We spray small metal cabinets and panels by hand, two colours a shift, and the painters stand in solvent vapour all day.
We need a six-axis painting robot arm that carries two spray guns side by side and stands inside our existing booths.

1. Volume is 300 a year. The works cost should stay below €14,000 each, without guns, paint valves and control cabinet.
2. It must carry 5 kg at the tool flange, with the load's centre of mass up to 80 mm in front of the flange and 50 mm off its axis.
3. The centre of the wrist, where the last two axes cross, must reach at least 1.1 m from the base's centre line. The arm must swing at least 150° to each side.
4. The three main axes must turn at 150°/s or more, the three wrist axes at 300°/s or more.
5. The guns must come back to a taught path within ±0.5 mm.
6. The booth counts as Zone 1: solvent vapour can ignite. Overspray settles on everything and is wiped off with solvent.
7. The two guns must stand at least 450 mm apart. Both must take two colours and be flushed with solvent without anyone changing a hose.
8. The arm with its guns may weigh 130 kg at most, since the booth's hoist lifts it in as one piece.
9. It must fit what is there: four M16 anchors on a 280 mm square, tools with an ISO 9409-1-31.5-4-M5 face, 8 mm paint and air hoses from the booth, and a 10 mm clean air line. The cabinet with the motor amplifiers stands outside the booth and takes three-phase 200 V at 1.5 kVA.
10. Any motor must be replaceable while the arm stays bolted to the floor.

The designer's answer:

## What the load asks of each axis

The load's centre lies 150 mm from the crossing of J5 and J6 (70 mm to the flange, 80 mm beyond) and 50 mm aside, so 158 mm away.

- J6: 5 × 9.81 × 0.05 = 2.5 N m.
- J5: 5 × 9.81 × 0.158 = 7.8 N m.
- J4: the hand stands 106 mm off this axis, so at most 5 × 9.81 × (0.106 + 0.158) = 13 N m, plus 2 to 3 N m for the wrist itself.
- J3: the load gives at most 5 × 9.81 × 0.75 = 37 N m. With the forearm I estimate 86 N m.
- J2: 86 + 23 × 9.81 × 0.52 + 16 × 9.81 × 0.26 = 244 N m, with estimated masses.
- J1 is vertical and only accelerates the arm.

## Keeping sparks out of the vapour

| Choice | Taken | Alternative, and why it loses |
|---|---|---|
| Zone 1 | One pressurised housing with ordinary servo motors | Six flameproof motors: heavier on every link, and each needs its own protected cable entry |
| Wrist motors | In a box at the forearm's rear, driving through concentric shafts | In the wrist: 2.2 kg half a metre out adds 11 N m at J3 and takes live wires into the wrist |
| Elbow motor | Inside the upper arm, with a belt | On the elbow axis: a 124 mm long motor blocks the harness's way |
| Wrist form | Closed housings, J5 leaning 60° to J4 | A fork: slots that fill with paint, and a side drive round the fork for J6 |
| Castings | Sand | Dies: 13 for the aluminium castings, at an assumed €40,000 each, are about €350 an arm over five years, and they can't draw the cored insides |

Air enters at the base and is piped to the two dead ends: 45 l/min to the forearm's motor box and 15 l/min to the J2 drum. It returns through the housing to an exhaust with a flow contact. A purge control in the cabinet times 4 minutes of that flow, 240 litres, before it allows power. A pressure switch guards the running state. The supply cables are potted into their glands, so no plug lies outside the housing.

## Links and reach

J2 stands 200 mm ahead of J1, the upper arm is 520 mm long, and the forearm goes 150 mm up and 475 mm forward. The hand lies 122 mm out along J5. At full stretch with J4 at zero this gives 200 + 520 + √(536² + 44²) = 1,258 mm. The leaning J5 has a price: the flange never looks closer than 30° to the forearm's line.

## Six drives

The available torque is the motor's rated torque through its gearing at 80% (J4: 65%), or the reducer's limit where that is lower.

| Axis | Motor and ratio | Asked, N m | Available, N m |
|---|---|---|---|
| J1 | 750 W, 118:1 hollow cycloidal | acceleration only | 225, peak 600 |
| J2 | 750 W, 164:1 cycloidal | 244 | 310 |
| J3 | 400 W, belt and 100:1 strain wave | 86 | 140 |
| J4 | 150 W, belt and 50:1 strain wave | about 16 | 20 |
| J5 | 100 W, belt, bevels and 50:1 | 7.8 | 9 |
| J6 | 100 W, bevels, mitres and 50:1 | 2.5 | 3.5 |

J5 needs the high-torque reducer; the plain one of that size, at 6.9 N m, falls short. All reducers bring their own main bearings, which saves bored bearing pairs in the castings. Every motor has a brake and an absolute encoder.

The cost aim shapes the wrist. Each of the two bevel pairs, and the mitre pair too, is one gear used twice.

## Three shafts inside one another

The outer shaft (25/18 mm) turns J4, the middle one (15/9 mm) J5, and an 8 mm bar J6. The bar turns at 500/6 × 50 = 4,170 rpm. A bronze bush in the middle shaft cuts its free span to 356 mm, which whirls at about 7,700 rpm with simply held ends.

The gears sit before the 50:1 reducers, so their play shrinks. On J6, two meshes with 0.2 mm at 10.5 mm radius give 0.2 mm at a gun 273 mm out. Shims set each bevel's distance from its apex.

## Stops that spare the castings

At J1 a steel blade under the turret meets a soft steel pin in the base. Peak torque gives 600 / 0.1045 = 5.7 kN, 58 mm above the pin's root: 320 MPa in a 22 mm pin of S355. Its skin yields at 345 MPa and its whole section at 610 N m, against 380 with the blade on the pin's tip. So it stands that, and bends in a full-speed overrun, after which it is renewed. J2 and J3 meet 10 mm urethane blocks.

## What the main pieces are made of

| Pieces | Material | Process and what it asks |
|---|---|---|
| Base, gear housing | Cast iron | Sand cast, milled; the housing's rim is turned as the J1 seal's track |
| Turret, upper arm, forearm | A356 | Sand cast over cores, heat treated to T6; draft, 6 to 8 mm main walls |
| Wrist base, knuckle, hand | A356 | Sand cast; seats that must run true are bored in one set-up |
| Top, drum, belt, motor and rear covers | A356, 5 mm walls | Sand cast, faced; screws sit in grooves down the side |
| Gears | 16MnCr5 | Turned, cut, case hardened, bores ground |
| Inner and cross shafts, quill | 42CrMo4 | Turned, seats ground |
| Outer and middle shafts | C45 | Drawn tube, ends turned, ground |
| J2 and J3 seal tracks | 420 stainless | Turned, hardened, ground; a lip would wear bare aluminium |
| Pulleys | 7075-T6 | Turned, grooved on the mill |
| Plates, brackets | Steel or aluminium | Laser-cut, some bent |
| Gaskets | FKM | Cut from 1 mm sheet, squeezed to 0.8 |

Motors, reducers, bearings, seals, belts, guns and valves are bought.

## Cables inside, paint outside

The harness rises through a 36 mm tube on the J1 axis and twists over 277 mm between two ties. It passes a sealed duct beside the shoulder, climbs the upper arm and enters the forearm through the hollow elbow reducer. Under the elbow's belt cover it parts at four plug pairs and an air union, so that a new belt can pass. Backup cells for the encoders would stay live when the purge air is off and vapour can seep in, so every motor's encoder counts its turns without a battery, which may cost more.

Paint hoses stay outside, where a leak cannot enter the housing. A four-inlet valve on the forearm takes two colours, solvent and air. Paint and solvent both pass the regulator, so a flush cleans it too. Paint, spray air, trigger air and an earth lead cross the wrist as one clamped bundle to a manifold on the gun bar.

## Building and servicing it

Base, J1 reducer and turret come first, then the J2 drive, upper arm and elbow drive, with the belt on before the harness. The forearm follows. The wrist is built and shimmed on a bench and slides in from the front with its shafts. Wrist motors, harness, grease and covers follow; valves, bar and guns come last. In service the motors come out under the top, drum, upper-arm and rear covers. J2's takes the most work: a screw holds its shaft in the reducer's input gear. With the cable cover off and the harness untied and pushed aside, that screw comes out through the upper arm's grease outlet on the J2 axis. The outlet's M16 plug leaves 14 mm for the 10 mm head; an M6 plug would leave 5 mm, and the upper arm would have to come off. The arm must be propped first, the forearm too before J3's motor or belt comes off, and the gun bar before a wrist motor or belt does, since the brakes are in the motors. Drilled marks on each joint find its zero again.

## Check against the brief

| Need | Verdict |
|---|---|
| 300 a year, €14,000 | Not costed; quotes for castings and drives must settle it before release. Sand castings, shared gears and repeated motor sizes serve it |
| 5 kg load | Met for holding torque, on estimated link masses, except at J5, where it isn't shown: the load alone takes 7.8 of 9 N m, and the hand's weight and the hoses' pull must still be added |
| Reach, swing | Met: 1,258 mm, ±170° |
| Speed | Geared for 185°/s and 360 to 500°/s; to be tested at full load. J2's motor must allow 5,060 rpm |
| ±0.5 mm | To be tested |
| Zone 1 | No cell stays live without purge air; to be tested and certified. Wiping is open: ketones and acetates swell the FKM seals and gaskets and the polyurethane air hoses and buffers. Please name your solvent; if it holds either, these need another material |
| Guns, colours | Met: nozzle axes 526 mm apart; two colours and solvent |
| 130 kg | Met on the estimate of 113 kg; balance on the two lifting eyes to be tested |
| Interfaces | Met for anchors, tool face, hoses and air line, but four 4 mm pilot hoses must be added, and the cabinet needs a purge control and air solenoids. The 1.5 kVA is to be tested, since the motors' ratings add up to 2.25 kW; the controller must cap their joint power. To check the arm's room in your booths we need their inside size |
| Motors replaced in place | The arm stays bolted down for all six, as the 10 mm head of J2's screw passes its 14 mm outlet; to be tried on the first arm |

Weak spots, all still open:

- The J3 reducer's 140 N m is its limit for mean torque. Its rating for nominal life is 87 N m, so fast work at full stretch and load shortens its life. The J5 reducer has 9 and 7 N m, so there the load's 7.8 N m alone shortens it. Both lives must be worked out for your painting cycle, which we need; if too short, larger reducers must go in. The next size needs a larger elbow than Ø148 at J3, and a larger wrist at J5.
- The J2 and J3 buffers are sized for peak drive torque, not for a crash at full speed. Such a crash could break a stop and let the arm swing on, so blocks and seats must be sized for the arm's energy at full speed and load; thicker blocks cost some travel.
- The hose loops bend to about R25 at the ends of the wrist's travel. The bundle is a wear part. A bending test must set when it is renewed, before a paint hose bursts or the guns' earth lead breaks in the vapour.
- The controller must keep the hand off the shoulder when the elbow folds, and the wrist off turret, base and floor with J2 past 80°. With the bar on, J6 makes whole turns only while J5 is within ±35°. These zones must be programmed and tried.

The model that follows doesn't yet have the stronger J2 and J3 stops. We can't release the arm to you until they are in, the points above are settled, the hoses' bending test is done, the table's other tests are passed and the arm is certified for Zone 1.

design.py (build123d, millimetres) builds the pieces and their assembly, and ends with product, the parts list, where each made piece names the folder of its shop programs. Its other words: bodies: what moves as one, the first standing still; joins: how the copies of a body hold; joints: a tree, each at 0 in the pose drawn; couples: gears, screws, belts and cables; cables: drawn only; order: each copy with the way it comes from, and how far; show: about six seconds of the product at work; stands: false if it is held, hung or bolted down; mounted: what a wall, door or bench holds; yearly: how many are made in a year; spec: the ratings, loads, sizes and flows of such a product; drives: what moves each axis; tools: tool points with their payload; harnesses: wires and cables with their ends, holds and runs, cut to length. Part 1 of 5:

FILE: design.py
"""Six-axis pressurised painting robot, 5 kg payload, with an offset wrist and a two-gun bar.

Each link is drawn in its own frame: origin on its joint, x forward, y to the robot's left, z up.
The wrist's frames have z along their joint.
"""
from functools import cache
from math import acos, atan2, cos, degrees, hypot, pi, radians, sin, sqrt, tan
from typing import NamedTuple

from build123d import *


# ---------------------------------------------------------------- axes
SHOULDER_X, SHOULDER_Z = 200, 400
ARM_LENGTH = 520
FOREARM_RISE, FOREARM_LENGTH = 150, 475
WRIST_ANGLE, WRIST_OFFSET = 60, 122  # J5 leans by this to J4; J6 crosses it square, this far out
POSE = {"J1": -66, "J2": -27, "J3": 67, "J4": -24, "J5": 26, "J6": 22}
RANGE = {"J1": (-170, 170), "J2": (-65, 120), "J3": (-100, 85), "J4": (-190, 190), "J5": (-145, 145), "J6": (-360, 360)}
# The flange looks 30 degrees off the forearm at J5 = 0, and 135 degrees off it at J5's ends.
# Interference zone, kept by the controller: J3 goes past 76 degrees only while J4 is more than 90 from zero, or the hand would meet the shoulder.
# With J2 past 80 degrees the controller also keeps the wrist off turret, base and floor.
# With the gun bar on, J6 makes whole turns only while J5 is within 35 degrees, or the manifold would meet the paint valves.
SPEED = {"J1": 185, "J2": 185, "J3": 185, "J4": 360, "J5": 410, "J6": 500}

# ---------------------------------------------------------------- walls and fits
DRAFT, COVER_DRAFT, COVER_WALL, SPOT_FACE = 1.2, 1.5, 5, 1
GASKET, GASKET_GAP = 1, 0.8  # FKM sheet, squeezed by a fifth
PLAY, SLIP, PRESS, BEARING_GRIP, KEY_PLAY, LEAD_IN = 0.05, 0.04, 0.07, 0.012, 0.02, 0.5
GEAR_PRESS = 0.022  # between ground faces
TRACK_PRESS = 0.09  # a seal track goes on warm
SEAL_PRESS, LIP_GRIP = 0.2, 0.4  # a lip seal's oversize in its bore and undersize on its shaft
CORD, CORD_GAP = 2, 1.5  # O-rings, squeezed by a quarter
BUFFER, BUFFER_FOOT, OVERRUN = 10, 3, 1  # J2 and J3 meet urethane this thick, so many degrees past their range
PITCH = {3: 0.5, 4: 0.7, 5: 0.8, 6: 1.0, 8: 1.25, 10: 1.5, 12: 1.75, 16: 1.5, 25: 1.5}  # M16 and M25 are gland threads, EN 60423; the J2 outlet's plug has M16x1.5 too
TAP_DRILL = {3: 2.5, 4: 3.3, 5: 4.2, 6: 5.0, 8: 6.8, 10: 8.5, 12: 10.2, 16: 14.5, 25: 23.5}
CLEARANCE = {3: 3.4, 4: 4.5, 5: 5.5, 6: 6.6, 8: 9, 10: 11}
HEAD = {3: 5.5, 4: 7, 5: 8.5, 6: 10, 8: 13, 10: 16}  # ISO 4762
HEX_KEY = {3: 2.5, 4: 3, 5: 4, 6: 5, 8: 6, 10: 8}
KEY_PROUD, KEYWAY = {3: 1.2, 5: 2, 6: 2.5}, {3: 1.4, 5: 2.3, 6: 2.8}  # DIN 6885, by the key's width
UP = FRONT = RIGHT = 1
DOWN = BACK = LEFT = -1


def face_x(x):
    return Plane((x, 0, 0), (0, 1, 0), (1, 0, 0))


def face_y(y):
    return Plane((0, y, 0), (1, 0, 0), (0, -1, 0))


def face_z(z):
    return Plane.XY.offset(z)


def along_x(y, z, x=0):
    return Plane((x, y, z), (0, 1, 0), (1, 0, 0))


def along_y(x, z, y=0):
    return Plane((x, y, z), (1, 0, 0), (0, 1, 0))


def polar(r, angle, centre=(0, 0)):
    return centre[0] + r * cos(radians(angle)), centre[1] + r * sin(radians(angle))


def ring(d, count, start=None, centre=(0, 0)):
    """A bolt circle, by default half a step off the x axis."""
    return [polar(d / 2, (180 / count if start is None else start) + 360 * k / count, centre) for k in range(count)]


def grid(us, vs):
    return [(u, v) for u in us for v in vs]


class Holes(NamedTuple):
    """Drilled holes whose mouths lie on a plane and open toward its side `way`."""
    on: Plane
    way: int
    at: list
    d: float
    depth: float
    tap: float = 0
    tap_depth: float = 0
    kind: str = "drill"  # drill, ream, counterbore or countersink


class Seat(NamedTuple):
    """A bored H7 recess with a lead-in."""
    on: Plane
    way: int
    d: float
    depth: float
    at: tuple = (0, 0)
    lead: float = LEAD_IN


class Pocket(NamedTuple):
    on: Plane
    way: int
    at: tuple
    width: float
    height: float
    corner: float
    depth: float


class Screws(NamedTuple):
    """A screwed joint: the threads start on the plane, the heads bear `grip` off it toward `way`."""
    on: Plane
    way: int
    at: list
    d: int
    length: int
    grip: float
    standard: str = "ISO4762"

    def tapped(self, through=0):
        thread = through or round(self.length - self.grip + 1.5 * PITCH[self.d] + 0.05, 1)
        return Holes(self.on, self.way, self.at, TAP_DRILL[self.d], through or thread + 2 * PITCH[self.d], self.d, thread)

    def clear(self):
        return Holes(self.on, -self.way, self.at, CLEARANCE[self.d], self.grip)

    def sunk(self, depth):
        return Holes(self.on.offset(self.way * (self.grip + depth)), self.way, self.at, HEAD[self.d] + 1, depth, kind="counterbore")

    def countersunk(self):
        return Holes(self.on.offset(self.way * self.grip), self.way, self.at, 2.3 * self.d, 1.15 * self.d, kind="countersink")

    def at_z(self, z, way=UP):
        """The same joint in a piece's own frame."""
        return self._replace(on=face_z(z), way=way)

    def places(self):
        return [spot(self.on.offset(self.way * self.grip), self.way, p).location for p in self.at]


def spot(on, way, at=(0, 0)):
    return Plane(on.from_local_coords(at), on.x_dir, on.z_dir * way)


# ---------------------------------------------------------------- bought drives
class Motor(NamedTuple):
    name: str
    square: float
    pilot: float
    circle: float
    screw: int
    shaft: float
    shaft_length: float
    key: int
    flange: float
    lengths: tuple  # stator, brake, encoder
    grams: tuple  # stator, rotor, brake, encoder
    amps: float
    tapped: bool = False


class Reducer(NamedTuple):
    """z = 0 is the case's mounting face; the pilot lies below it and the output face at `length`."""
    name: str
    d: float
    flange: float
    pilot: tuple
    body: tuple
    output: float
    length: float
    bolts: tuple  # circle, count, thread
    output_bolts: tuple
    shaft: tuple  # outside, bore, from, to
    cam: float
    floor: float
    ratio: float
    grams: tuple  # case, output, input
    grease: tuple = ()  # the inlet's radius in the mounting face, and the outlet's height in the carrier's side


MOTOR_750 = Motor("AC servo motor 200 V 750 W 2.39 N m with shaft oil seal, 24 V brake and battery-free multi-turn absolute encoder", 80, 70, 90, 6, 19, 40, 6, 8, (88, 38, 24), (1550, 650, 600, 100), 4.4)
MOTOR_400 = Motor("AC servo motor 200 V 400 W 1.27 N m with 24 V brake and battery-free multi-turn absolute encoder, flange tapped M5", 60, 50, 70, 5, 14, 30, 5, 8, (72, 32, 20), (850, 320, 450, 80), 2.5, True)
MOTOR_150 = Motor("AC servo motor 200 V 150 W 0.48 N m with 24 V brake and battery-free multi-turn absolute encoder", 40, 30, 46, 4, 8, 25, 3, 5, (68, 30, 17), (390, 120, 240, 50), 1.6)
MOTOR_100 = Motor("AC servo motor 200 V 100 W 0.32 N m with 24 V brake and battery-free multi-turn absolute encoder", 40, 30, 46, 4, 8, 25, 3, 5, (56, 30, 17), (310, 100, 240, 50), 0.9)
MOTOR_PILOT_HEIGHT, GREASE_WAY = 2.5, 3
J1_UNIT = Reducer("hollow cycloidal reducer size 27C 36.57:1 with centre gear, main bearings and oil seal", 181, 20, (147, 10), (147, 42), 130, 48, (165, 12, 8), (104, 8, 10), (64, 44, -36, 14), 72, 2, 36.57, (3700, 4200, 600))
J2_UNIT = Reducer("cycloidal reducer size 42N 164.07:1 with input gear, main bearings and oil seal", 159, 20, (132, 6), (132, 50), 118, 59, (146, 12, 6), (90, 8, 10), (30, 6.6, -10, 45), 36, 2, 164.07, (2000, 4100, 200))
J3_UNIT = Reducer("high-torque hollow strain wave reducer size 25 100:1, 140 N m mean, 204 N m peak, with crossed-roller bearing and grease ways", 110, 24, (64, 3), (92, 26), 86, 48, (102, 12, 4), (70, 8, 5), (38, 29, -32, 46), 62, 3, 100, (900, 750, 440), (38, 35))
J4_UNIT = Reducer("hollow strain wave reducer size 17 50:1 with crossed-roller bearing and grease ways", 80, 18, (47, 2), (67, 19), 64, 34, (74, 8, 3), (54, 8, 3), (25, 19, 0, 68), 42, 3, 50, (420, 380, 200), (27.5, 25))
J5_UNIT = Reducer("high-torque hollow strain wave reducer size 14 50:1, 9 N m mean, 23 N m peak, with crossed-roller bearing and grease ways", 70, 16, (36, 2), (57, 17), 54, 28, (64, 8, 3), (44, 8, 3), (20, 14, 0, 44), 34, 3, 50, (320, 260, 110), (22, 21))
J6_UNIT = Reducer("strain wave reducer size 11 50:1 with shouldered input shaft, dowel holes and crossed-roller bearing for 30 N m of tilt, greased for life", 52, 4, (40, 23), (34, 5), 30, 8, (46, 6, 3), (13.5, 4, 3), (6.04, 0, -33, -7), 24, -15, 50, (80, 45, 25))
J1_MODULE, J1_PINION_TEETH, J1_WHEEL_TEETH, J1_FACE = 1.25, 26, 84, 12
J1_MOTOR_X = -J1_MODULE * (J1_PINION_TEETH + J1_WHEEL_TEETH) / 2
BELT_PITCH, BELT_BACK, BELT_CORD, GROOVE_D, GROOVE_DEPTH = 3, 1.3, 0.38, 2, 1.25  # HTD 3M
BEARINGS = {"6005": (25, 32, 47, 12), "6805": (25, 29, 37, 7), "688": (8, 10.6, 16, 5)}  # bore, inner ring, outside, width


class Pulley(NamedTuple):
    teeth: int
    width: float
    flange: float
    hub: float
    length: float
    bore: float
    key: int
    set_screw: int = 0

    @property
    def radius(self):
        return self.teeth * BELT_PITCH / (2 * pi) - BELT_CORD


def centre_distance(belt, a, b):
    span = belt - BELT_PITCH * (a.teeth + b.teeth) / 2
    return round((span + sqrt(span ** 2 - 8 * (a.radius - b.radius) ** 2)) / 4, 2)


J3_MOTOR_PULLEY, J3_PULLEY = Pulley(34, 10, 36, 26, 18.5, 14, 5, 4), Pulley(48, 10, 50, 48, 20, 38, 3, 4)
WRIST_MOTOR_PULLEY = Pulley(28, 8, 29, 18, 16, 8, 3, 3)
J4_PULLEY, J5_PULLEY = Pulley(36, 8, 38, 33, 18, 25, 3), Pulley(36, 8, 38, 20, 10, 14, 3)
J3_BELT, WRIST_BELT = 315, 180
J3_MOTOR_Z = ARM_LENGTH - centre_distance(J3_BELT, J3_PULLEY, J3_MOTOR_PULLEY)
WRIST_MOTOR_Y = centre_distance(WRIST_BELT, J4_PULLEY, WRIST_MOTOR_PULLEY)


class Bevel(NamedTuple):
    """One of a pair of like bevel gears, with its apex at the origin and its body below it."""
    module: float
    teeth: int
    cone: float
    face: float
    back: float


BEVEL_CONE, BEVEL_BACKLASH = (180 - WRIST_ANGLE) / 2, 0.1
LARGE_BEVEL, SMALL_BEVEL, MITRE = Bevel(2, 18, BEVEL_CONE, 5.5, 18), Bevel(1.75, 12, BEVEL_CONE, 3, 10.5), Bevel(1.5, 14, 45, 4, 12.5)

# ---------------------------------------------------------------- base
BASE_R, BASE_HEIGHT, BASE_WALL, BASE_CEILING = 154, 206, 9, 158
TAIL_X, TAIL_HALF = -171, 114
FOOT, FOOT_HEIGHT, ANCHOR_SQUARE = 330, 22, 280
DECK_UNDER, DECK_Z, WELL_STEP = 135, 151, 176
HATCH_D, HATCH_PLATE_D, HATCH_DEPTH, HATCH_PLATE = 220, 254, 10, 3
WINDOW_HALF, WINDOW_Z = 82, (42, 186)
ENTRY_PLATE, ENTRY_HALF, ENTRY_Z = 10, 103, (26, 202)
ENTRY_IN = TAIL_X - GASKET_GAP
ENTRY_OUT = ENTRY_IN - ENTRY_PLATE
POWER_AT, SIGNAL_AT, AIR_AT, SWITCH_AT, EARTH_AT = (-12, 120), (22, 164), (-30, 166), (-64, 126), (66, 134)
GLAND_LENGTH, INTERLOCK_AT, INTERLOCK_GLAND, INTERLOCK_CABLE = 26, (66, 168), 20, 6
BOARD_AT, BOARD_SIZE, BOARD_HOLES, BOARD_LIFT = (30, 72), (96, 50), grid((-43, 43), (-20, 20)), 10
BOARD_PLUGS = {"J1": (-22, 10), "J2": (22, 10), "J3": (22, -10)}
# A blade under the turret meets a ductile pin in the base. The pin stands the drive's stall; at full speed, load and reach
# it bends by 15 degrees at 0.76 kN m, takes the arm's 200 J within 7 degrees of J1, and is then renewed
STOP_RADIUS, STOP_FOOT, STOP_BLADE = 104.5, (24, 50, 8), 19
PIN_D, PIN_HEAD, PIN_ROOT, PIN_SOCKET, PIN_ROOM = 22, 16, 127, 45, (26, 68)
STOP_HALF = STOP_RADIUS * sin(radians(180 - RANGE["J1"][1] - OVERRUN)) - PIN_HEAD / 2
J1_SEAL, J1_LEAD = (260, 280, 8), (2, 5)  # the lip rides up a cone this deep and long
J1_TUBE, TUBE_FLANGE, TUBE_SPIGOT = (40, 36), 56, 44
BRACKET, BRACKET_WIDTH, BRACKET_FOOT, BRACKET_LEG = 4, 16, 42, 85  # the harness twists between two of these
J1_MOUNT_Z = 196
J1_OUTPUT_Z = J1_MOUNT_Z - J1_UNIT.length

# ---------------------------------------------------------------- turret
COLUMN_R, COLUMN_Z, COLUMN_TOP, COLUMN_WALL, COLUMN_MOUTH = 132, 210, 395, 8, 117
FLAT_Y, FLAT_Z, FLAT_STOCK, BAY_X = -104, 346, 3, 92
EYEBOLTS = grid((52,), (-90, 90))
DRUM_R, DRUM_Y, DRUM_END, DRUM_ROOM = 92.5, 45, 135, 76
DRUM_COVER_HEIGHT, TOP_COVER_HEIGHT, TOP_COVER_FRONT = 84, 39, 26
RAMP_ANGLE, RAMP_X, RAMP_Y = 25, 27, (-67, 45)  # room for the upper arm when it leans right back
CABLE_COVER_Y, CABLE_COVER_RIM, CABLE_COVER_CHAMFER = -135, -70, 8
TAIL_STEP_X, TAIL_STEP = 16, 4
GEAR_Z, GEAR_LID_Z, J1_MOTOR_Z, J2_MOTOR_Y = 232, 258, 270, 62
SHOULDER = (SHOULDER_X, SHOULDER_Z)
DUCT_X, DUCT_Z, DUCT_WIDTH, DUCT_BORE, DUCT_FLOOR, DUCT_RING, STRAP = 24, 372, 17, 26, 5, 29, 2  # the harness's way to the J2 axis
DUCT_DOWELS = [(-5, 374), (70, 387)]
HOUSING_CIRCLE = 246
HOUSING_DOWELS = ring(HOUSING_CIRCLE, 2, 90)
DOWEL_SLOT = (6, 8)  # the second dowel of a pair lies in a slot that points at the first
J2_BUFFER, J2_BUFFER_HOLES = (16, 68), grid((0,), (-27, 27))
PURGE_X, PURGE_LEG = SHOULDER_X + 54, 135  # a bracket holds a purge jet at the far end of the drum

# ---------------------------------------------------------------- upper arm
HUB_R, HUB_Y, HUB_SPIGOT_Y, HUB_ROOM = 93.5, (-68, 43), -79, 71
BEAM_Y, BEAM_HALF, BEAM_CORNER, BEAM_WALL = (-62, 40), (68, 55), 16, 6
BLEND, BLEND_Z = 10, (50, 92)
ARM_PARTING = sum(BEAM_Y) / 2
RIB_R, RIB_Y, RIB_END = 107, 38, -22
HEAD_R, HEAD_Y, SHOULDER_STEP = 74, (-66, 18), ARM_LENGTH - 58
LOBE_R, LOBE_Z = 58, ARM_LENGTH - 80
HEAD_DOME, LOBE_DOME, DOME_BLEND = (52, 79), (39, 66), 18  # the belt cover's heights at side and crown
MOTOR_PAD, MOTOR_PAD_Y, MOTOR_COVER_HEIGHT = (98, 75), 46, 29
PLUG_TAIL, PLUG_TAIL_HEIGHT, PLUG_WINDOW = (62, 84), 12, (44, 68)  # width, and length below the J3 motor's axis: a hand reaches its plugs here
ELBOW = (0, ARM_LENGTH)
J2_OUTPUT_Y, WEB_Y = DRUM_Y - J2_UNIT.length, -26
J3_MOUNT_Y = -56
J3_OUTPUT_Y = J3_MOUNT_Y + J3_UNIT.length
J3_BELT_Y = -68
J2_SEAL, J3_SEAL, J3_BORE, J3_TUBE = (160, 175, 8), (100, 115, 9), 112, (27, 23)
J2_TRACK, J3_TRACK = (151, 17, 3.5), (93, 19, 2.75)  # hard rings under the lips: bore, length, depth of the DIN 3760 lead-in
# Leaning back, the beam lies down on the turret's ramp; leaning forward, the rib's end meets a lug in the turret's bay
J2_BACK_STOP = Plane(Pos(64, ARM_PARTING, COLUMN_TOP + (RAMP_X - 64) * tan(radians(RAMP_ANGLE))) * Rot(0, RAMP_ANGLE, 0))
J2_FRONT_STOP = Plane(Pos(SHOULDER_X, 0, SHOULDER_Z) * Rot(0, RANGE["J2"][1] + OVERRUN - RIB_END, 0) * Pos(HUB_R + 1.5 + J2_BUFFER[0] / 2, 8, -BUFFER))
J3_BUFFER, J3_BUFFERS_AT, J3_BUFFER_Z = (20, 26), grid((-41, 41), (32,)), SHOULDER_STEP - 0.5
ARM_CABLE_HOLE, HUB_POST, HEAD_POSTS, LUG_POST = (-40, LOBE_Z), (-10, 63), [(-41, 486), (58, 520)], (0, 23)
PLUGS_ANGLE = 125  # round the elbow, under the belt cover: here the forearm's harness unplugs

# ---------------------------------------------------------------- forearm
BOX_X, BOX_HALF, BOX_Z, BOX_EDGE, FOREARM_WALL = (-24, 148), 80, (94, 203), 16, 6
REAR_COVER_LENGTH = 92
BODY_HALF, BODY_Z, SPINE_R = 56, (102, 172), 41
NOSE_X, NOSE_HEIGHT, NOSE_CORNER = (342, 397), 106, 32
SIDE_COVER_AT, SIDE_COVER, SIDE_WINDOW, PLATE = (262, 137), (212, 56), (176, 28), 4
LUG_R, LUG_Y, LUG_ROOM = 55, (21, 76), 40
LEDGE_X, LEDGE_STOCK, BULKHEAD_X, BULKHEAD = 35, 2.5, 69, 11
STANDOFF_D, STANDOFF_SUNK, SPACER_LENGTH = 13, 2, 36  # two pillars in bored seats centre the J6 motor on the shafts
MOTOR_PLATE, REAR_PLATE, BELT_TRAVEL = 6, 5, (-1, 3)  # J4's and J5's plates slide 1 out to tension the belt and 3 in to free it
WRIST_MOTOR_X = LEDGE_X - MOTOR_PLATE
J6_MOTOR_X = LEDGE_X - SPACER_LENGTH - REAR_PLATE
J5_BELT_X, J4_BELT_X = 38, 50
BOX_POST, PURGE_NOZZLE = (34, -29), (-14, -27)
VALVE_PAD_Z = FOREARM_RISE + NOSE_HEIGHT / 2 - 3
SPINE = (0, FOREARM_RISE)

# ---------------------------------------------------------------- wrist: z from the crossing of J4 and J5, or of J5 and J6
WRIST_BASE_Z, WRIST_BASE_LENGTH, WRIST_PILOT = NOSE_X[1] - FOREARM_LENGTH, 59, 66
KNUCKLE_Z, KNUCKLE_NECK, KNUCKLE_R, KNUCKLE_BARREL = -34, 85, 50, (-18, 8)  # the neck runs inside the wrist base
CHEEK_HALF, CHEEK_EDGE, CHEEK_X, CHEEK_TOP, CHEEK_FOOT = 51, 7, (-22, 52), -28, (72, 80)  # front and back, measured from J5 and along it
DOME_Z, DOME_R, DOME_FACE = 22, 47, 47
CAP_D, CAP_HEIGHT, CAP_CROWN, CAP_PILOT, SIGHT_HOLE = 68, 13, 50, (40, 5), (14, 11.5)
KNUCKLE_END, COLLAR_R, COLLAR_FLANGE, COLLAR_PILOT, COLLAR_FLOOR = 56, 46.5, 7, 74, 9
COLLAR_ACCESS = ring(*J5_UNIT.bolts[:2], 3.5)  # the driver reaches the hand's screws through these
HAND_Z, HAND_R, HAND_WAIST, HAND_TIP, HAND_TIP_R, HAND_ROOM = -41, 40, -24, 38, 30, 24
HAND_NOSE, HAND_END = 29.5, 42
J5_MOUNT = WRIST_OFFSET + HAND_Z
COLLAR_BACK = J5_MOUNT - J5_UNIT.length - COLLAR_FLOOR
BEVEL_SEAT = 19.5
BEVEL_END = BEVEL_SEAT + BEARINGS["6005"][3]
# Each bevel gear's distance from its apex is gauged and set by a shim, chosen from 0.1 to 0.9 in steps of 0.05
SHIM, GEAR_SHIM, BEARING_SHIM = 0.5, (6, 10), (41, 47)
J4_SEAL, J5_SEAL, J6_SEAL = (80, 88, 5), (70, 76, 4), (30, 37, 4)
END_RING_D, END_RING_LENGTH = 57, 13
FLANGE_Z, FLANGE_D, FLANGE_RECESS, FLANGE_CIRCLE = 70, 40, 20, 31.5  # ISO 9409-1-31.5-4-M5
FLANGE_DOWEL, FLANGE_DOWELS = (4, 10), ring(21, 2, 0)  # they take the torque from the J6 reducer
OUTER_SHAFT, MIDDLE_SHAFT, INNER_SHAFT = (25, 18), (15, 9), 8
SMALL_JOURNAL = INNER_SHAFT + 0.004  # k5
J5_AXIS = Plane(Rot(0, WRIST_ANGLE, 0))
J6_AXIS = Plane((0, 0, 0), (0, 0, 1), (-1, 0, 0))
DOME_AXIS = Plane(J5_AXIS.offset(DOME_Z).location * J6_AXIS.location)

# ---------------------------------------------------------------- paint equipment
ADAPTER_D, ADAPTER_THICK, ADAPTER_ARM, ADAPTER_PILOT = 46, 12, 72, 4
BAR_LENGTH, BAR_WIDTH, BAR_THICK, GUN_Y = 570, 25, 8, 265
BAR_Z = FLANGE_Z + ADAPTER_THICK
ROD_D, ROD_LENGTH, ROD_FLAT, ROD_COLLAR_AT, PIVOT_AT = 16, 108, (6, 44), 34, 100
COLLAR_SIZE = (24, 16)
CRADLE, CRADLE_WIDTH, CRADLE_FLOOR, CRADLE_Z = 3, 38, 12, (8, 27)  # the gun bracket's sheet, inner width, and floor below and ahead of its pivot
GUN_TILT, GUN_LIFT, GUN_BACK, GUN_CAP_D = 22, 11, -34, 20
LONG_GUN, SHORT_GUN, GUN_STEM, GUN_HEAD = (34, 36, 70), (27, 28, 32), 96, 12  # a body's height, width and length
POINTER_RING, POINTER_D, POINTER_LENGTH, POINTER_Y, POINTER_ANGLE = (35, 8), 4, 140, 14, 5
MANIFOLD_Y, FITTING_LENGTH, GUN_NIPPLE = -205, 14, 5
VALVE_PLATE, VALVE_PLATE_X, VALVE_PLATE_HALF = 6, (268, 392), 28
VALVE_X, VALVE_HALF, VALVE_HEIGHT, PILOTS_Y = (318, 366), 18, 28, (-11, 0, 11)
REGULATOR_AT, REGULATOR_Z, REGULATOR_D, REGULATOR_INLET = (284, -14), 15, 26, 256
RETURN_Y, RETURN_Z, VALVE_INLETS = -5, 7, grid((325, 336, 347), (20, 8))
AIR_FITTING_LENGTH, AIR_STUD = 20, 6
LOOP_CLAMP, BOOTH_CLAMP, CLAMP_BAND, CLAMP_WIDTH, CLAMP_TAB = 12, 27, 2, 12, 10  # rubber-lined, round the hoses' bundles

# ---------------------------------------------------------------- screwed joints
def case_screws(unit, on, way, length, centre=(0, 0), extra=0):
    return Screws(on, way, ring(*unit.bolts[:2], centre=centre), unit.bolts[2], length, unit.flange + extra)


def output_screws(unit, on, way, length, grip):
    return Screws(on, way, ring(*unit.output_bolts[:2]), unit.output_bolts[2], length, grip)


def motor_screws(motor, on, way, centre, length, count=4):
    return Screws(on, way, ring(motor.circle, count, 45, centre), motor.screw, length, motor.flange)


def set_screw(z, hub, seat, d, length):
    """A radial set screw on a hub's +y side, whose tip stands `seat` from the axis."""
    return Screws(face_y(hub / 2), LEFT, [(0, z)], d, length, seat + length - hub / 2, "ISO4026")


def grease_plug(on, way, *at):
    return Screws(on, way, list(at), 6, 6, -0.5, "ISO4026")


def radial(on, r, angle, height):
    """A plane that touches a cylinder about the normal of `on`, and looks outward."""
    return Plane(on.location * Rot(0, 0, angle) * Pos(0, 0, height) * face_x(r).location)


def home_mark(on, r, angle, height):
    return Holes(radial(on, r + 1, angle, height), UP, [(0, 0)], 3, 4)


def pulley_screw(pulley):
    return set_screw((pulley.width + 1 + pulley.length) / 2, pulley.hub, pulley.bore / 2, pulley.set_screw, 5)


HATCH_SCREWS = Screws(face_z(HATCH_DEPTH), DOWN, ring(238, 8), 5, 10, HATCH_PLATE + GASKET_GAP)
ENTRY_SCREWS = Screws(face_x(TAIL_X), BACK, grid((-94, 94), (34, 114, 194)) + grid((0,), (34, 194)), 5, 20, ENTRY_PLATE + GASKET_GAP)
BOARD_SCREWS = Screws(face_x(ENTRY_IN + BOARD_LIFT), FRONT, [(BOARD_AT[0] + u, BOARD_AT[1] + v) for u, v in BOARD_HOLES], 3, 6, 1.6)
BOARD_STUDS = Screws(face_x(ENTRY_IN), FRONT, BOARD_SCREWS.at, 3, 5, 0)
BASE_BRACKET_SCREWS = Screws(face_z(DECK_UNDER), DOWN, grid((-44, -56), (0,)), 4, 10, BRACKET)
EARTH_SCREW = Screws(face_x(ENTRY_IN), FRONT, [EARTH_AT], 5, 6, 1)
PLATE_EARTH_SCREW = Screws(face_x(ENTRY_OUT), BACK, [(20, 58)], 5, 6, 1)
BASE_EARTH_SCREWS = Screws(face_x(TAIL_X), BACK, grid((20, 50), (13,)), 6, 12, 1)
J1_STOP_SCREWS = Screws(face_z(-STOP_FOOT[2]), UP, grid((0,), (-17, 17)), 6, 16, STOP_FOOT[2], "ISO10642")
J1_STOP = Plane((-STOP_RADIUS, 0, J1_MOUNT_Z), (1, 0, 0), (0, 0, -1))  # under the gear housing
J1_OUTPUT_SCREWS = output_screws(J1_UNIT, face_z(J1_OUTPUT_Z), DOWN, 25, 12)
J1_CASE_SCREWS = case_screws(J1_UNIT, face_z(J1_MOUNT_Z), DOWN, 35)
J1_WHEEL_SCREWS = Screws(face_z(GEAR_Z), UP, ring(57, 6), 4, 14, 7.5)
J1_MOTOR_SCREWS = motor_screws(MOTOR_750, face_z(J1_MOTOR_Z), UP, (J1_MOTOR_X, 0), 20)
PINION_SCREW = set_screw(24, 29, MOTOR_750.shaft / 2, 5, 5)
HOUSING_SCREWS = Screws(face_z(COLUMN_Z), DOWN, ring(HOUSING_CIRCLE, 12), 6, 25, COLUMN_Z - J1_MOUNT_Z)
TURRET_BRACKET_SCREWS = Screws(face_z(GEAR_LID_Z), UP, grid((44, 56), (0,)), 4, 10, BRACKET)
# Grease goes in at one plug of a joint while the other is open. At J3 to J5 it enters the reducer behind the wave generator,
# passes round and along the teeth, and leaves through the carrier, whose outlet lies opposite when the joint is at zero
J1_PLUG, J1_INLET = grease_plug(face_z(GEAR_LID_Z), UP, (0, 45)), grease_plug(face_z(DECK_UNDER), DOWN, (36, 0))
EYEBOLT_STUDS = Screws(face_z(COLUMN_TOP), UP, EYEBOLTS, 10, 17, 0)
TOP_COVER_SCREWS = Screws(face_z(COLUMN_TOP), UP, [polar(123.5, a) for a in (85, 132, 180, 222)] + grid((-32, 11), (FLAT_Y + 8,)), 5, 20, 10.8)
CABLE_COVER_FLOOR = CABLE_COVER_Y + CABLE_COVER_CHAMFER
DUCT_RIM = CABLE_COVER_FLOOR + GASKET_GAP
DUCT_SCREWS = Screws(face_y(FLAT_Y), RIGHT, [(-2, 361), (-2, 387), (83, 355), (83, 389)], 5, 25, 15)
CABLE_COVER_SCREWS = Screws(face_y(DUCT_RIM), RIGHT, ring(156, 7, 12, SHOULDER) + [(62, 357), (62, 388)], 4, 16, CABLE_COVER_CHAMFER + GASKET_GAP, "ISO10642")  # flush
TAIL_SCREW = CABLE_COVER_SCREWS._replace(at=[(2, 374)], length=12, grip=CABLE_COVER_SCREWS.grip - TAIL_STEP)
DUCT_JOINT = CABLE_COVER_SCREWS._replace(at=CABLE_COVER_SCREWS.at + TAIL_SCREW.at)
DUCT_STRAP_SCREWS = Screws(face_y(FLAT_Y - DUCT_FLOOR), RIGHT, grid((76, 86), (DUCT_Z,)), 3, 6, STRAP, "ISO7380")
J2_CASE_SCREWS = case_screws(J2_UNIT, face_y(DRUM_Y), RIGHT, 30, SHOULDER)
J2_STOP_SCREWS = [Screws(on, UP, J2_BUFFER_HOLES, 5, 10, BUFFER_FOOT, "ISO7380") for on in (J2_BACK_STOP, J2_FRONT_STOP)]
J2_MOTOR_SCREWS = motor_screws(MOTOR_750, face_y(J2_MOTOR_Y), LEFT, SHOULDER, 16)
J2_DRAW_SCREW = Screws(face_y(J2_MOTOR_Y - MOTOR_750.shaft_length), RIGHT, [SHOULDER], 6, 35, 22)
PURGE_BRACKET_SCREWS = Screws(face_y(J2_MOTOR_Y), LEFT, grid((PURGE_X,), (SHOULDER_Z, SHOULDER_Z - 12)), 4, 10, BRACKET)
J2_PLUG, J2_OUTLET = grease_plug(face_y(J2_MOTOR_Y), LEFT, polar(52, 90, SHOULDER)), Screws(face_y(WEB_Y), RIGHT, [(0, 0)], 16, 12, 0)  # wide enough for J2's draw screw, which frees the motor
DRUM_COVER_SCREWS = Screws(face_y(DRUM_END), LEFT, ring(167, 8, 0, SHOULDER), 5, 20, 10.8)
J2_OUTPUT_SCREWS = output_screws(J2_UNIT, face_y(J2_OUTPUT_Y), RIGHT, 25, J2_OUTPUT_Y - WEB_Y)
J3_CASE_SCREWS = case_screws(J3_UNIT, face_y(J3_MOUNT_Y), LEFT, 30, ELBOW)
J3_MOTOR_SCREWS = Screws(face_y(J3_MOUNT_Y), RIGHT, ring(MOTOR_400.circle, 4, 45, (0, J3_MOTOR_Z)), 5, 16, J3_MOUNT_Y - HEAD_Y[0])
BELT_COVER_SCREWS = Screws(face_y(HEAD_Y[0]), RIGHT, [polar(65.5, a, ELBOW) for a in (-25, 20, 90, 160, 205)] + [(0, LOBE_Z - 51.5)], 4, 25, 17.8)
MOTOR_COVER_SCREWS = Screws(face_y(MOTOR_PAD_Y), LEFT, grid((-42, 42), (J3_MOTOR_Z - 20, J3_MOTOR_Z + 20)) + [(0, J3_MOTOR_Z - PLUG_TAIL[1] + 7)], 4, 16, 8.8)
J3_STOP_SCREWS = Screws(face_z(J3_BUFFER_Z), UP, J3_BUFFERS_AT, 5, 10, BUFFER_FOOT, "ISO7380")
UNION_SCREW = Screws(face_y(HEAD_Y[0]), RIGHT, [polar(42, PLUGS_ANGLE, ELBOW)], 4, 10, 5)
J3_INLET = grease_plug(face_y(HEAD_Y[0]), RIGHT, polar(J3_UNIT.grease[0], 90, ELBOW))
J3_OUTLET = grease_plug(radial(spot(face_y(0), RIGHT, ELBOW), HEAD_R - 0.3, 15, 2), UP, (0, 0))
J3_OUTPUT_SCREWS = output_screws(J3_UNIT, face_y(J3_OUTPUT_Y), LEFT, 20, 12)
LID_SCREWS = Screws(face_y(LUG_Y[1]), LEFT, ring(94, 6, 0), 4, 12, PLATE + GASKET_GAP, "ISO10642")
SIDE_HOLES = grid([SIDE_COVER_AT[0] + u for u in (-96, 0, 96)], [SIDE_COVER_AT[1] + v for v in (-20, 20)])
RIGHT_SIDE_SCREWS = Screws(face_y(-BODY_HALF), RIGHT, SIDE_HOLES, 4, 10, PLATE + GASKET_GAP, "ISO10642")
LEFT_SIDE_SCREWS = RIGHT_SIDE_SCREWS._replace(on=face_y(BODY_HALF), way=LEFT)
REAR_COVER_SCREWS = Screws(face_x(BOX_X[0]), BACK, grid((-73, 73), (FOREARM_RISE - 30, FOREARM_RISE + 30)) + grid((-42, 42), (195,)), 5, 20, 10.8)
MOTOR_PLATE_SCREWS = Screws(face_x(LEDGE_X), BACK, grid((-17.5, 17.5), (FOREARM_RISE - 37, FOREARM_RISE + 37)), 5, 14, MOTOR_PLATE)
J4_MOTOR_SCREWS = motor_screws(MOTOR_100, face_x(WRIST_MOTOR_X), BACK, (-WRIST_MOTOR_Y, FOREARM_RISE), 10, 2)
J5_MOTOR_SCREWS = motor_screws(MOTOR_100, face_x(WRIST_MOTOR_X), BACK, (WRIST_MOTOR_Y, FOREARM_RISE), 10, 2)
J6_MOTOR_SCREWS = motor_screws(MOTOR_100, face_x(J6_MOTOR_X), BACK, SPINE, 10, 2)
J6_PLATE_SCREWS = Screws(face_x(LEDGE_X + STANDOFF_SUNK), BACK, ring(70, 2, 90, SPINE), 4, 50, LEDGE_X + STANDOFF_SUNK - J6_MOTOR_X)
COUPLING_SCREW = set_screw(9, 18, INNER_SHAFT / 2, 3, 5)
WRIST_BASE_SCREWS = Screws(face_x(NOSE_X[1]), FRONT, grid((-41, 41), (FOREARM_RISE - 39, FOREARM_RISE + 39)) + grid((-50.5, 50.5), (FOREARM_RISE + 20,)), 4, 30, 22)
J4_INLET, J4_OUTLET = grease_plug(face_y(CHEEK_HALF), LEFT, (0, -7)), grease_plug(face_x(1.2 - BODY_HALF), BACK, (-26, 33))
J4_OUTPUT_SCREWS = output_screws(J4_UNIT, face_z(KNUCKLE_Z - J4_UNIT.length), DOWN, 20, 13)
J4_CASE_SCREWS = case_screws(J4_UNIT, face_z(KNUCKLE_Z), DOWN, 25)
SLEEVE_SCREWS = set_screw(7, 36, OUTER_SHAFT[0] / 2 - 0.5, 4, 6)._replace(at=[(0, 7), (0, 21)])
COLLAR_SCREWS = Screws(J5_AXIS.offset(KNUCKLE_END), UP, ring(87, 6), 3, 16, COLLAR_FLANGE)
CAP_SCREWS = Screws(DOME_AXIS.offset(DOME_FACE), UP, ring(54, 3, 60), 3, 10, 2.5)
KNUCKLE_PLUGS = [grease_plug(face_y(CHEEK_HALF), LEFT, (10, 8)), grease_plug(radial(Plane.XY, KNUCKLE_R, 160, -11), UP, (0, 0))]  # for the bevel gears
J5_OUTPUT_SCREWS = output_screws(J5_UNIT, J5_AXIS.offset(J5_MOUNT - J5_UNIT.length), DOWN, 16, COLLAR_FLOOR)
J5_CASE_SCREWS = case_screws(J5_UNIT, face_z(HAND_Z), DOWN, 25)
J5_INLET, J5_OUTLET = grease_plug(face_y(HAND_R - 0.3), LEFT, (0, HAND_Z + 11)), grease_plug(Plane(J5_AXIS.location * face_y(-CHEEK_HALF).location), RIGHT, (15, 41))
HAND_PLUGS = [grease_plug(radial(Plane.XY, HAND_R - less, 70, z), UP, (0, 0)) for z, less in ((-10, 2.7), (14, 6.4))]  # for the mitre gears
J6_CASE_SCREWS = case_screws(J6_UNIT, J6_AXIS.offset(HAND_END), UP, 16, extra=6)
FLANGE_SCREWS = output_screws(J6_UNIT, face_z(HAND_END + J6_UNIT.length), UP, 16, 10)
ADAPTER_SCREWS = Screws(face_z(FLANGE_Z), UP, ring(FLANGE_CIRCLE, 4, 0), 5, 14, 6.5)
BAR_SCREWS = Screws(Plane.XY, UP, grid((-7, 7), (-7, 7, ADAPTER_ARM - 7, ADAPTER_ARM + 7)), 4, 16, BAR_THICK)
MANIFOLD_SCREWS = Screws(Plane.XY, UP, [(-8, MANIFOLD_Y - 8), (8, MANIFOLD_Y + 8)], 4, 16, BAR_THICK, "ISO10642")  # flush
ROD_SCREWS = Screws(face_z(BAR_THICK), DOWN, grid((0,), (-GUN_Y, GUN_Y)), 8, 20, BAR_THICK)
ROD_COLLAR_SCREW = set_screw(COLLAR_SIZE[1] / 2, COLLAR_SIZE[0], ROD_D / 2, 4, 5)
PIVOT_SCREW = Screws(face_y(-ROD_FLAT[0]), RIGHT, [(0, PIVOT_AT)], 8, 16, CRADLE)
POINTER_SCREW = set_screw(POINTER_RING[1] / 2, POINTER_RING[0], (GUN_CAP_D - SLIP) / 2, 4, 6)._replace(on=face_x(-POINTER_RING[0] / 2), way=BACK)
GUN_SCREWS = Screws(PIVOT_SCREW.on, RIGHT, grid((-GUN_LIFT - 5,), (-27, -11)), 4, 10, CRADLE, "ISO10642")
VALVE_PLATE_SCREWS = Screws(face_z(VALVE_PAD_Z), UP, grid((383,), (-17, 7)) + [(371, -21)], 5, 14, VALVE_PLATE)
VALVE_JOINT = Screws(face_z(VALVE_PAD_Z + VALVE_PLATE), DOWN, grid((VALVE_X[0] + 5,), (-12, 12)), 4, 12, VALVE_PLATE)
REGULATOR_JOINT = VALVE_JOINT._replace(at=ring(12, 2, 0, REGULATOR_AT))
VALVE_SCREWS = VALVE_JOINT._replace(at=VALVE_JOINT.at + REGULATOR_JOINT.at)
VALVE_EARTH_SCREW = Screws(face_z(VALVE_PAD_Z + VALVE_PLATE), UP, [(385, -5)], 4, 6, 1)
BAR_EARTH_SCREW = Screws(Plane.XY, DOWN, [(-6, MANIFOLD_Y + 45)], 4, 6, 1)
BOOTH_CLAMP_SCREWS = Screws(face_y(BOX_HALF), LEFT, grid((116, 52), (170,)), 5, 10, CLAMP_BAND)
WRIST_CLAMP_SCREW = Screws(Plane(Pos(BODY_HALF, 0) * Rot(0, -DRAFT, 0) * face_x(0).location), FRONT, [(0, 26)], 5, 10, CLAMP_BAND)
HAND_CLAMP_SCREW = Screws(face_z(HAND_TIP), UP, [(0, 0)], 5, 10, CLAMP_BAND)
BAR_CLAMP_SCREW = Screws(Plane.XY, DOWN, [(0, -58)], 5, 10, CLAMP_BAND)

# Home marks: a pit on each side of a joint, in line at its zero. They find the motor's turn, and the encoder the place within it
HOME = {
    "Base": [home_mark(Plane.XY, BASE_R - 4.2, 60, BASE_HEIGHT - 12)],
    "Turret": [home_mark(Plane.XY, COLUMN_R, 60, COLUMN_Z + 6), home_mark(spot(face_y(DRUM_Y), RIGHT, SHOULDER), DRUM_R, -40, -6)],
    "Upper arm": [home_mark(face_y(HUB_Y[1]), HUB_R - 1, -40, 6), home_mark(spot(face_y(HEAD_Y[1]), RIGHT, ELBOW), HEAD_R - 0.5, 180, 7)],
    "Forearm": [home_mark(face_y(LUG_Y[0]), LUG_R + 1, 180, -6)],
    "Wrist base": [home_mark(Plane.XY, NOSE_HEIGHT / 2 - 0.8, 90, WRIST_BASE_LENGTH - 8)],
    "Knuckle": [home_mark(Plane.XY, KNUCKLE_R - 0.3, 180, KNUCKLE_BARREL[0] + 5)],
    "Wrist collar": [home_mark(Plane.XY, HAND_R + 1, 120, J5_MOUNT - 10)],
    "Hand": [home_mark(Plane.XY, HAND_R, 120, HAND_Z + 4)],
    "End ring": [home_mark(Plane.XY, END_RING_D / 2, 120, HAND_END + 9)],
    "Tool flange": [home_mark(Plane.XY, FLANGE_D / 2, 120, FLANGE_Z - 10)]}

TURRET = Rot(0, 0, POSE["J1"])
ARM = TURRET * Pos(SHOULDER_X, 0, SHOULDER_Z) * Rot(0, POSE["J2"], 0)
FOREARM = ARM * Pos(0, 0, ARM_LENGTH) * Rot(0, POSE["J3"], 0)
NOSE = FOREARM * along_x(*SPINE, FOREARM_LENGTH).location
KNUCKLE = NOSE * Rot(0, 0, POSE["J4"] - 90)
NECK = KNUCKLE * J5_AXIS.location
HAND = NECK * Pos(0, 0, WRIST_OFFSET) * Rot(0, 0, POSE["J5"])
SNOUT = HAND * J6_AXIS.location
TOOL = SNOUT * Rot(0, 0, POSE["J6"])
BAR = TOOL * Pos(0, 0, BAR_Z)
FLIP = Rot(180, 0, 0)


# ================================================================ sketches and features
def outline(*corners):
    """A face through corners (u, v) or (u, v, radius)."""
    points, turns = [Vector(*c[:2]) for c in corners], []
    for k, (corner, p) in enumerate(zip(corners, points)):
        a, b = (points[k - 1] - p).normalized(), (points[(k + 1) % len(points)] - p).normalized()
        if len(corner) == 2:
            turns.append([p])
            continue
        half, r = acos(a.dot(b)) / 2, corner[2]
        turns.append([p + a * (r / tan(half)), p + (a + b).normalized() * (r / sin(half) - r), p + b * (r / tan(half))])
    return closed(turns)


def closed(turns):
    """Points and three-point arcs, linked by lines."""
    edges = []
    for turn, after in zip(turns, turns[1:] + turns[:1]):
        if len(turn) == 3:
            edges.append(Edge.make_three_point_arc(*turn))
        if (Vector(turn[-1]) - Vector(after[0])).length > 1e-6:
            edges.append(Edge.make_line(turn[-1], after[0]))
    face = Face(Wire(edges))
    return face if face.normal_at().Z > 0 else closed([turn[::-1] for turn in turns[::-1]])


def hull(*circles):
    """A taut band round circles (u, v, radius), given anticlockwise."""
    leave = [degrees(atan2(b[1] - a[1], b[0] - a[0]) - acos((a[2] - b[2]) / hypot(b[0] - a[0], b[1] - a[1]))) for a, b in zip(circles, circles[1:] + circles[:1])]
    return closed([[polar(c[2], leave[k - 1] + (leave[k] - leave[k - 1]) % 360 * f, c) for f in (0, 0.5, 1)] for k, c in enumerate(circles)])


def oblong(at, width, height, corner=0):
    return outline(*[(at[0] + u * width / 2, at[1] + v * height / 2, corner)[:3 if corner else 2] for u, v in ((-1, -1), (1, -1), (1, 1), (-1, 1))])


def disc(d, at=(0, 0)):
    return Face(Wire.make_circle(d / 2, Plane((*at, 0))))


def hexagon(across):
    return outline(*ring(across / cos(radians(30)), 6))


def drafted(face, height, draft, edge=0):
    """A sketch drawn up (or down) with draft, its far edge rounded."""
    solid = Solid.extrude_taper(face, (0, 0, abs(height)), draft) if draft else Solid.extrude(face, (0, 0, abs(height)))
    if edge:
        solid = solid.fillet(edge, solid.faces().sort_by(Axis.Z)[-1].edges())
    return solid if height > 0 else solid.mirror(Plane.XY)


def pad(face, on, height, draft=0, edge=0, mode=Mode.ADD):
    add(drafted(face, height, draft, edge).moved(on.location), mode=mode)


def cut(face, on, height, draft=0, edge=0):
    pad(face, on, height, draft, edge, Mode.SUBTRACT)


def turned(*profile, on=Plane.XY, mode=Mode.ADD):
    """Revolves corners (radius, height) about the plane's normal."""
    revolve(outline(*profile).moved(on.location * Plane.XZ.location), Axis(on.origin, on.z_dir), mode=mode)


def rod(d, start, end, on=Plane.XY, mode=Mode.ADD):
    pad(disc(d), on.offset(start), end - start, mode=mode)


def bore(d, start, end, on=Plane.XY):
    rod(d, start, end, on, Mode.SUBTRACT)


def stepped(start, *steps, lead=LEAD_IN):
    """A shaft of steps (diameter, end), chamfered at both ends."""
    side, z = [], start
    for d, end in steps:
        side, z = side + [(d / 2, z), (d / 2, end)], end
    first, last = side[0][0], side[-1][0]
    turned((0, start), (first - lead, start), (first, start + lead), *side[1:-1], (last, z - lead), (last - lead, z), (0, z))


def keyway(shaft, key, start, end):
    reach = shaft / 2 + KEYWAY[key]
    cut(oblong((reach / 2, 0), reach, key + KEY_PLAY), face_z(start), end - start)

def machine(*features):
    """Cuts seats, pockets and holes."""
    for f in features:
        if isinstance(f, Seat):
            r = f.d / 2
            mouth = [(r, -f.lead), (r + f.lead, 0)] if f.lead else [(r, 0)]
            turned((0, -f.depth), (r, -f.depth), *mouth, (0, 0), on=spot(f.on, f.way, f.at), mode=Mode.SUBTRACT)
        elif isinstance(f, Pocket):
            cut(oblong(f.at, f.width, f.height, f.corner), f.on, -f.way * f.depth)
        elif f.kind == "countersink":
            add([Solid.make_cone(f.d / 2, 0, f.depth, spot(f.on, -f.way, p)) for p in f.at], mode=Mode.SUBTRACT)
        else:
            for d, depth in ((f.d, f.depth), (f.tap, f.tap_depth)):
                if d:
                    add([Solid.make_cylinder(d / 2, depth, spot(f.on, -f.way, p)) for p in f.at], mode=Mode.SUBTRACT)


def flutes(screws, rim, height, wall=0):
    """The grooves down a cover's side in which its screws sit; with `wall`, the ribs that back them inside."""
    for p in screws.at:
        out = (rim.outer_wire().distance_to_with_closest_points(Vector(*p))[1] - Vector(*p)).normalized() * 14
        r = HEAD[screws.d] / 2 + 0.75 + wall + (height + 1 - screws.grip) * tan(radians(1))
        seat = -2 if wall else int(screws.grip) + SPOT_FACE
        cut(hull((*p, r), (p[0] + out.X, p[1] + out.Y, r)), face_z(height + 1), seat - height - 1, 1)


def inset(face, by):
    return closed_wire(face.outer_wire().offset_2d(-by))


def closed_wire(wire):
    face = Face(wire)
    return face if face.normal_at().Z > 0 else -face


def cover_holes(screws):
    return screws.at_z(-GASKET_GAP).clear(), screws.at_z(-GASKET_GAP).sunk(SPOT_FACE)


def port(plug, depth):
    """A grease plug's tapped port."""
    return plug.tapped()._replace(on=plug.on.offset(plug.way * 5), depth=depth + 5, tap_depth=13)


def reducer_feed(plug, unit, face):
    """A port on a housing's +y side, and the hole that leads on from it to the inlet of the reducer under `face`."""
    r = unit.grease[0]
    return [port(plug, plug.on.origin.Y - r + 2), Holes(face_z(face), DOWN, [(0, r)], GREASE_WAY, plug.at[0][1] - face - 1)]


def gasket(cover):
    """Cut to the cover's joint face."""
    with BuildPart() as part:
        extrude(cover.faces().filter_by(Plane.XY).sort_by(Axis.Z)[0], GASKET, dir=(0, 0, 1))
    return part.part


# ================================================================ base
def base_plan(less=0, tail=0):
    corner = (TAIL_X + 9 + tail, TAIL_HALF - 16)
    return hull((0, 0, BASE_R - less), (*corner, 16 - less), (corner[0], -corner[1], 16 - less))


@cache
def base_outside():
    with BuildPart() as part:
        pad(base_plan(), Plane.XY, BASE_HEIGHT, DRAFT, 4)
        pad(oblong((0, 0), FOOT, FOOT, 25), Plane.XY, FOOT_HEIGHT, 3, 3)
        turned((0, DECK_Z), (95, DECK_Z, 5), (97, WELL_STEP, 3), (132, WELL_STEP, 5), (134, BASE_HEIGHT), (0, BASE_HEIGHT), mode=Mode.SUBTRACT)  # the reducer's well
    return part.part


@cache
def base_room():
    with BuildPart() as part:
        pad(base_plan(BASE_WALL + 0.5, 16), face_z(FOOT_HEIGHT + 2), BASE_CEILING - FOOT_HEIGHT - 2, DRAFT, 3)
        turned((0, DECK_UNDER), (105, DECK_UNDER, 10), (107, BASE_CEILING + 1), (0, BASE_CEILING + 1), mode=Mode.SUBTRACT)
        boss = [(PIN_ROOM[1] / 2 + 8, BASE_CEILING + 1), (PIN_ROOM[1] / 2 + 7, PIN_ROOT - 8, 8), (PIN_D + 2, PIN_ROOT - PIN_SOCKET - 12, 8)]  # holds the stop pin
        cut(outline(*boss, *[(-c[0], *c[1:]) for c in boss[::-1]]), face_x(STOP_RADIUS - PIN_D), 70)
        rod(HATCH_D, -5, FOOT_HEIGHT + 3)
        pad(oblong((0, sum(WINDOW_Z) / 2), 2 * WINDOW_HALF, WINDOW_Z[1] - WINDOW_Z[0], 10), face_x(TAIL_X - 12), 41, edge=4)
    return part.part


BASE_TOP_CUTS = [
    Seat(face_z(BASE_HEIGHT), UP, J1_SEAL[1], J1_SEAL[2] + 1),
    Seat(face_z(DECK_Z), UP, J1_UNIT.output, DECK_Z - J1_OUTPUT_Z),
    Seat(face_z(J1_OUTPUT_Z), UP, TUBE_FLANGE + 0.5, 3, lead=0),
    Seat(face_z(J1_OUTPUT_Z - 3), UP, TUBE_SPIGOT + 2.8 * CORD, CORD_GAP, lead=0),
    Seat(face_z(J1_OUTPUT_Z - 3 - CORD_GAP), UP, TUBE_SPIGOT, J1_OUTPUT_Z - 3 - DECK_UNDER),
    Pocket(face_z(WELL_STEP), UP, (STOP_RADIUS, 0), *PIN_ROOM, 12, WELL_STEP - PIN_ROOT),
    Holes(face_z(PIN_ROOT), UP, [(STOP_RADIUS, 0)], PIN_D, PIN_SOCKET, kind="ream"), J1_OUTPUT_SCREWS.clear()]
BASE_FOOT_CUTS = [
    Seat(face_z(0), DOWN, HATCH_PLATE_D + 2, HATCH_DEPTH),
    HATCH_SCREWS.tapped(),
    J1_OUTPUT_SCREWS.sunk(SPOT_FACE),
    Holes(face_z(0), DOWN, grid(*[(-ANCHOR_SQUARE / 2, ANCHOR_SQUARE / 2)] * 2), 18, FOOT_HEIGHT)]
BASE_HOLES = [ENTRY_SCREWS.tapped(), BASE_EARTH_SCREWS.tapped(), BASE_BRACKET_SCREWS.tapped(), J1_INLET.tapped(J1_OUTPUT_Z - DECK_UNDER), *HOME["Base"]]


def make_base():
    with BuildPart() as part:
        add(base_outside())
        add(base_room(), mode=Mode.SUBTRACT)
        split(bisect_by=face_x(TAIL_X))
        machine(*BASE_TOP_CUTS, *BASE_FOOT_CUTS, *BASE_HOLES)
    return part.part


def make_stop_pin():  # set in its socket with a weak retaining compound, so that a bent one can be drawn
    foot, top, r, head = PIN_ROOT - PIN_SOCKET, J1_MOUNT_Z - 1.5, (PIN_D - SLIP) / 2, PIN_HEAD / 2
    with BuildPart() as part:
        turned((0, foot), (r - 1, foot), (r, foot + 1), (r, WELL_STEP - 16), (head, WELL_STEP - 4), (head, top - 1), (head - 1, top), (0, top))
    return part.part


def make_j1_stop():
    with BuildPart() as part:
        pad(oblong((0, 0), *STOP_FOOT[:2]), Plane.XY, -STOP_FOOT[2])
        pad(oblong((0, 0), STOP_FOOT[0], 2 * STOP_HALF), Plane.XY, STOP_BLADE)
        machine(J1_STOP_SCREWS.clear(), J1_STOP_SCREWS.countersunk())
    return part.part


# ================================================================ turret
@cache
def gear_housing_outside():
    with BuildPart() as part:
        turned((0, J1_MOUNT_Z), (J1_SEAL[0] / 2 - J1_LEAD[0], J1_MOUNT_Z), (J1_SEAL[0] / 2, J1_MOUNT_Z + J1_LEAD[1]), (J1_SEAL[0] / 2, COLUMN_Z), (116, COLUMN_Z), (114, COLUMN_Z - 2), (94, COLUMN_Z - 2, 3), (93, 222, 4),
               (69, 222, 4), (67, GEAR_LID_Z, 5), (0, GEAR_LID_Z))
        pad(oblong((J1_MOTOR_X, 0), 82, 82, 10), face_z(J1_MOUNT_Z + 4), J1_MOTOR_Z - J1_MOUNT_Z - 4, 1)
        pad(oblong((-96, 0), 32, 48, 8), face_z(COLUMN_Z - 4), 14, 2)  # over the stop
    return part.part


def gear_housing_room():
    with BuildPart() as part:
        turned((0, J1_MOUNT_Z - 20), (60, J1_MOUNT_Z - 20), (60, J1_MOUNT_Z), (58, GEAR_LID_Z - 10, 3), (0, GEAR_LID_Z - 10))
    return part.part


GEAR_HOUSING_UNDER_CUTS = [
    Seat(face_z(J1_MOUNT_Z), DOWN, J1_UNIT.pilot[0], J1_UNIT.pilot[1] + 1),
    J1_CASE_SCREWS.tapped(), HOUSING_SCREWS.clear(),
    Holes(face_z(J1_MOUNT_Z), DOWN, HOUSING_DOWELS, 6, COLUMN_Z - J1_MOUNT_Z, kind="ream"),
    Pocket(J1_STOP, UP, (0, 0), STOP_FOOT[0] + 9, STOP_FOOT[1] + 0.1, 4.5, STOP_FOOT[2]),  # its ends take the stop's thrust
    J1_STOP_SCREWS._replace(on=J1_STOP.offset(-STOP_FOOT[2])).tapped()]
GEAR_HOUSING_TOP_CUTS = [
    Seat(face_z(J1_MOTOR_Z), UP, MOTOR_750.pilot, 4, (J1_MOTOR_X, 0)),
    Seat(face_z(J1_MOTOR_Z - 4), UP, 40, 40, (J1_MOTOR_X, 0)),
    Seat(face_z(GEAR_LID_Z), UP, 52, 7),
    Seat(face_z(GEAR_LID_Z - 7), UP, 44, 4, lead=0),
    J1_MOTOR_SCREWS.tapped(), TURRET_BRACKET_SCREWS.tapped(), J1_PLUG.tapped(10)]


def make_gear_housing():
    with BuildPart() as part:
        add(gear_housing_outside())
        add(gear_housing_room(), mode=Mode.SUBTRACT)
        machine(*GEAR_HOUSING_UNDER_CUTS, *GEAR_HOUSING_TOP_CUTS)
    return part.part


def ramp_z(x, wall=0):
    return COLUMN_TOP + (RAMP_X - x) * tan(radians(RAMP_ANGLE)) - wall / cos(radians(RAMP_ANGLE))


def arm_bay(wall=0):
    """Takes from the column what the upper arm and its hub sweep."""
    far = DRUM_Y + (19 if wall else 0)
    cut(outline((170, 275 - 1.3 * wall), (BAY_X - wall, 330 - wall / 2, 12 + wall), (BAY_X - wall, 420), (170, 420)), face_y(far), 220)
    cut(outline((0, ramp_z(0, wall)), (120, ramp_z(120, wall)), (120, 420), (0, 420)), face_y(RAMP_Y[1] + wall), RAMP_Y[1] - RAMP_Y[0] + 2 * wall)


def pedestal(wall=0):
    """The slanting bracket that carries the drum."""
    near = DRUM_Y + (19 if wall else 0)
    with BuildPart() as part:
        side = outline((10, COLUMN_Z + 3), (110, COLUMN_Z + 3), (255, 329), (255, COLUMN_TOP - 3), (10, COLUMN_TOP - 3))
        pad(inset(side, wall) if wall else side, face_y(near), near - DRUM_END, DRAFT)
        front = outline((0, 200), (58 - wall, 200), (124 - wall, 322, 30), (124 - wall, 420), (0, 420))
        pad(front, face_x(0), 300, mode=Mode.INTERSECT)
    return part.part


@cache
def turret_outside():
    with BuildPart() as part:
        rod(2 * COLUMN_R, COLUMN_Z, COLUMN_TOP)
        flat = FLAT_Y - FLAT_STOCK
        cut(outline((flat, FLAT_Z), (flat, 420), (-150, 420), (-150, FLAT_Z - 6)), face_x(-150), 300)
        pad(oblong(((40 + BAY_X) / 2, (FLAT_Z + COLUMN_TOP) / 2), BAY_X - 40, COLUMN_TOP - FLAT_Z), face_y(flat), -30)
        arm_bay()
        seat = [J2_FRONT_STOP.from_local_coords((u, 0)) for u in (-J2_BUFFER[0] / 2, 24)]
        pad(outline(*[(p.X, p.Z) for p in seat], (BAY_X - 4, 326), (BAY_X - 4, 363), (107, 357, 3)), face_y(DRUM_Y + 2), 78)  # the J2 stop's lug
        add(pedestal())
        turned((0, DRUM_Y), (DRUM_R, DRUM_Y), (DRUM_R - 1.6, DRUM_END), (0, DRUM_END), on=along_y(*SHOULDER))
    return part.part
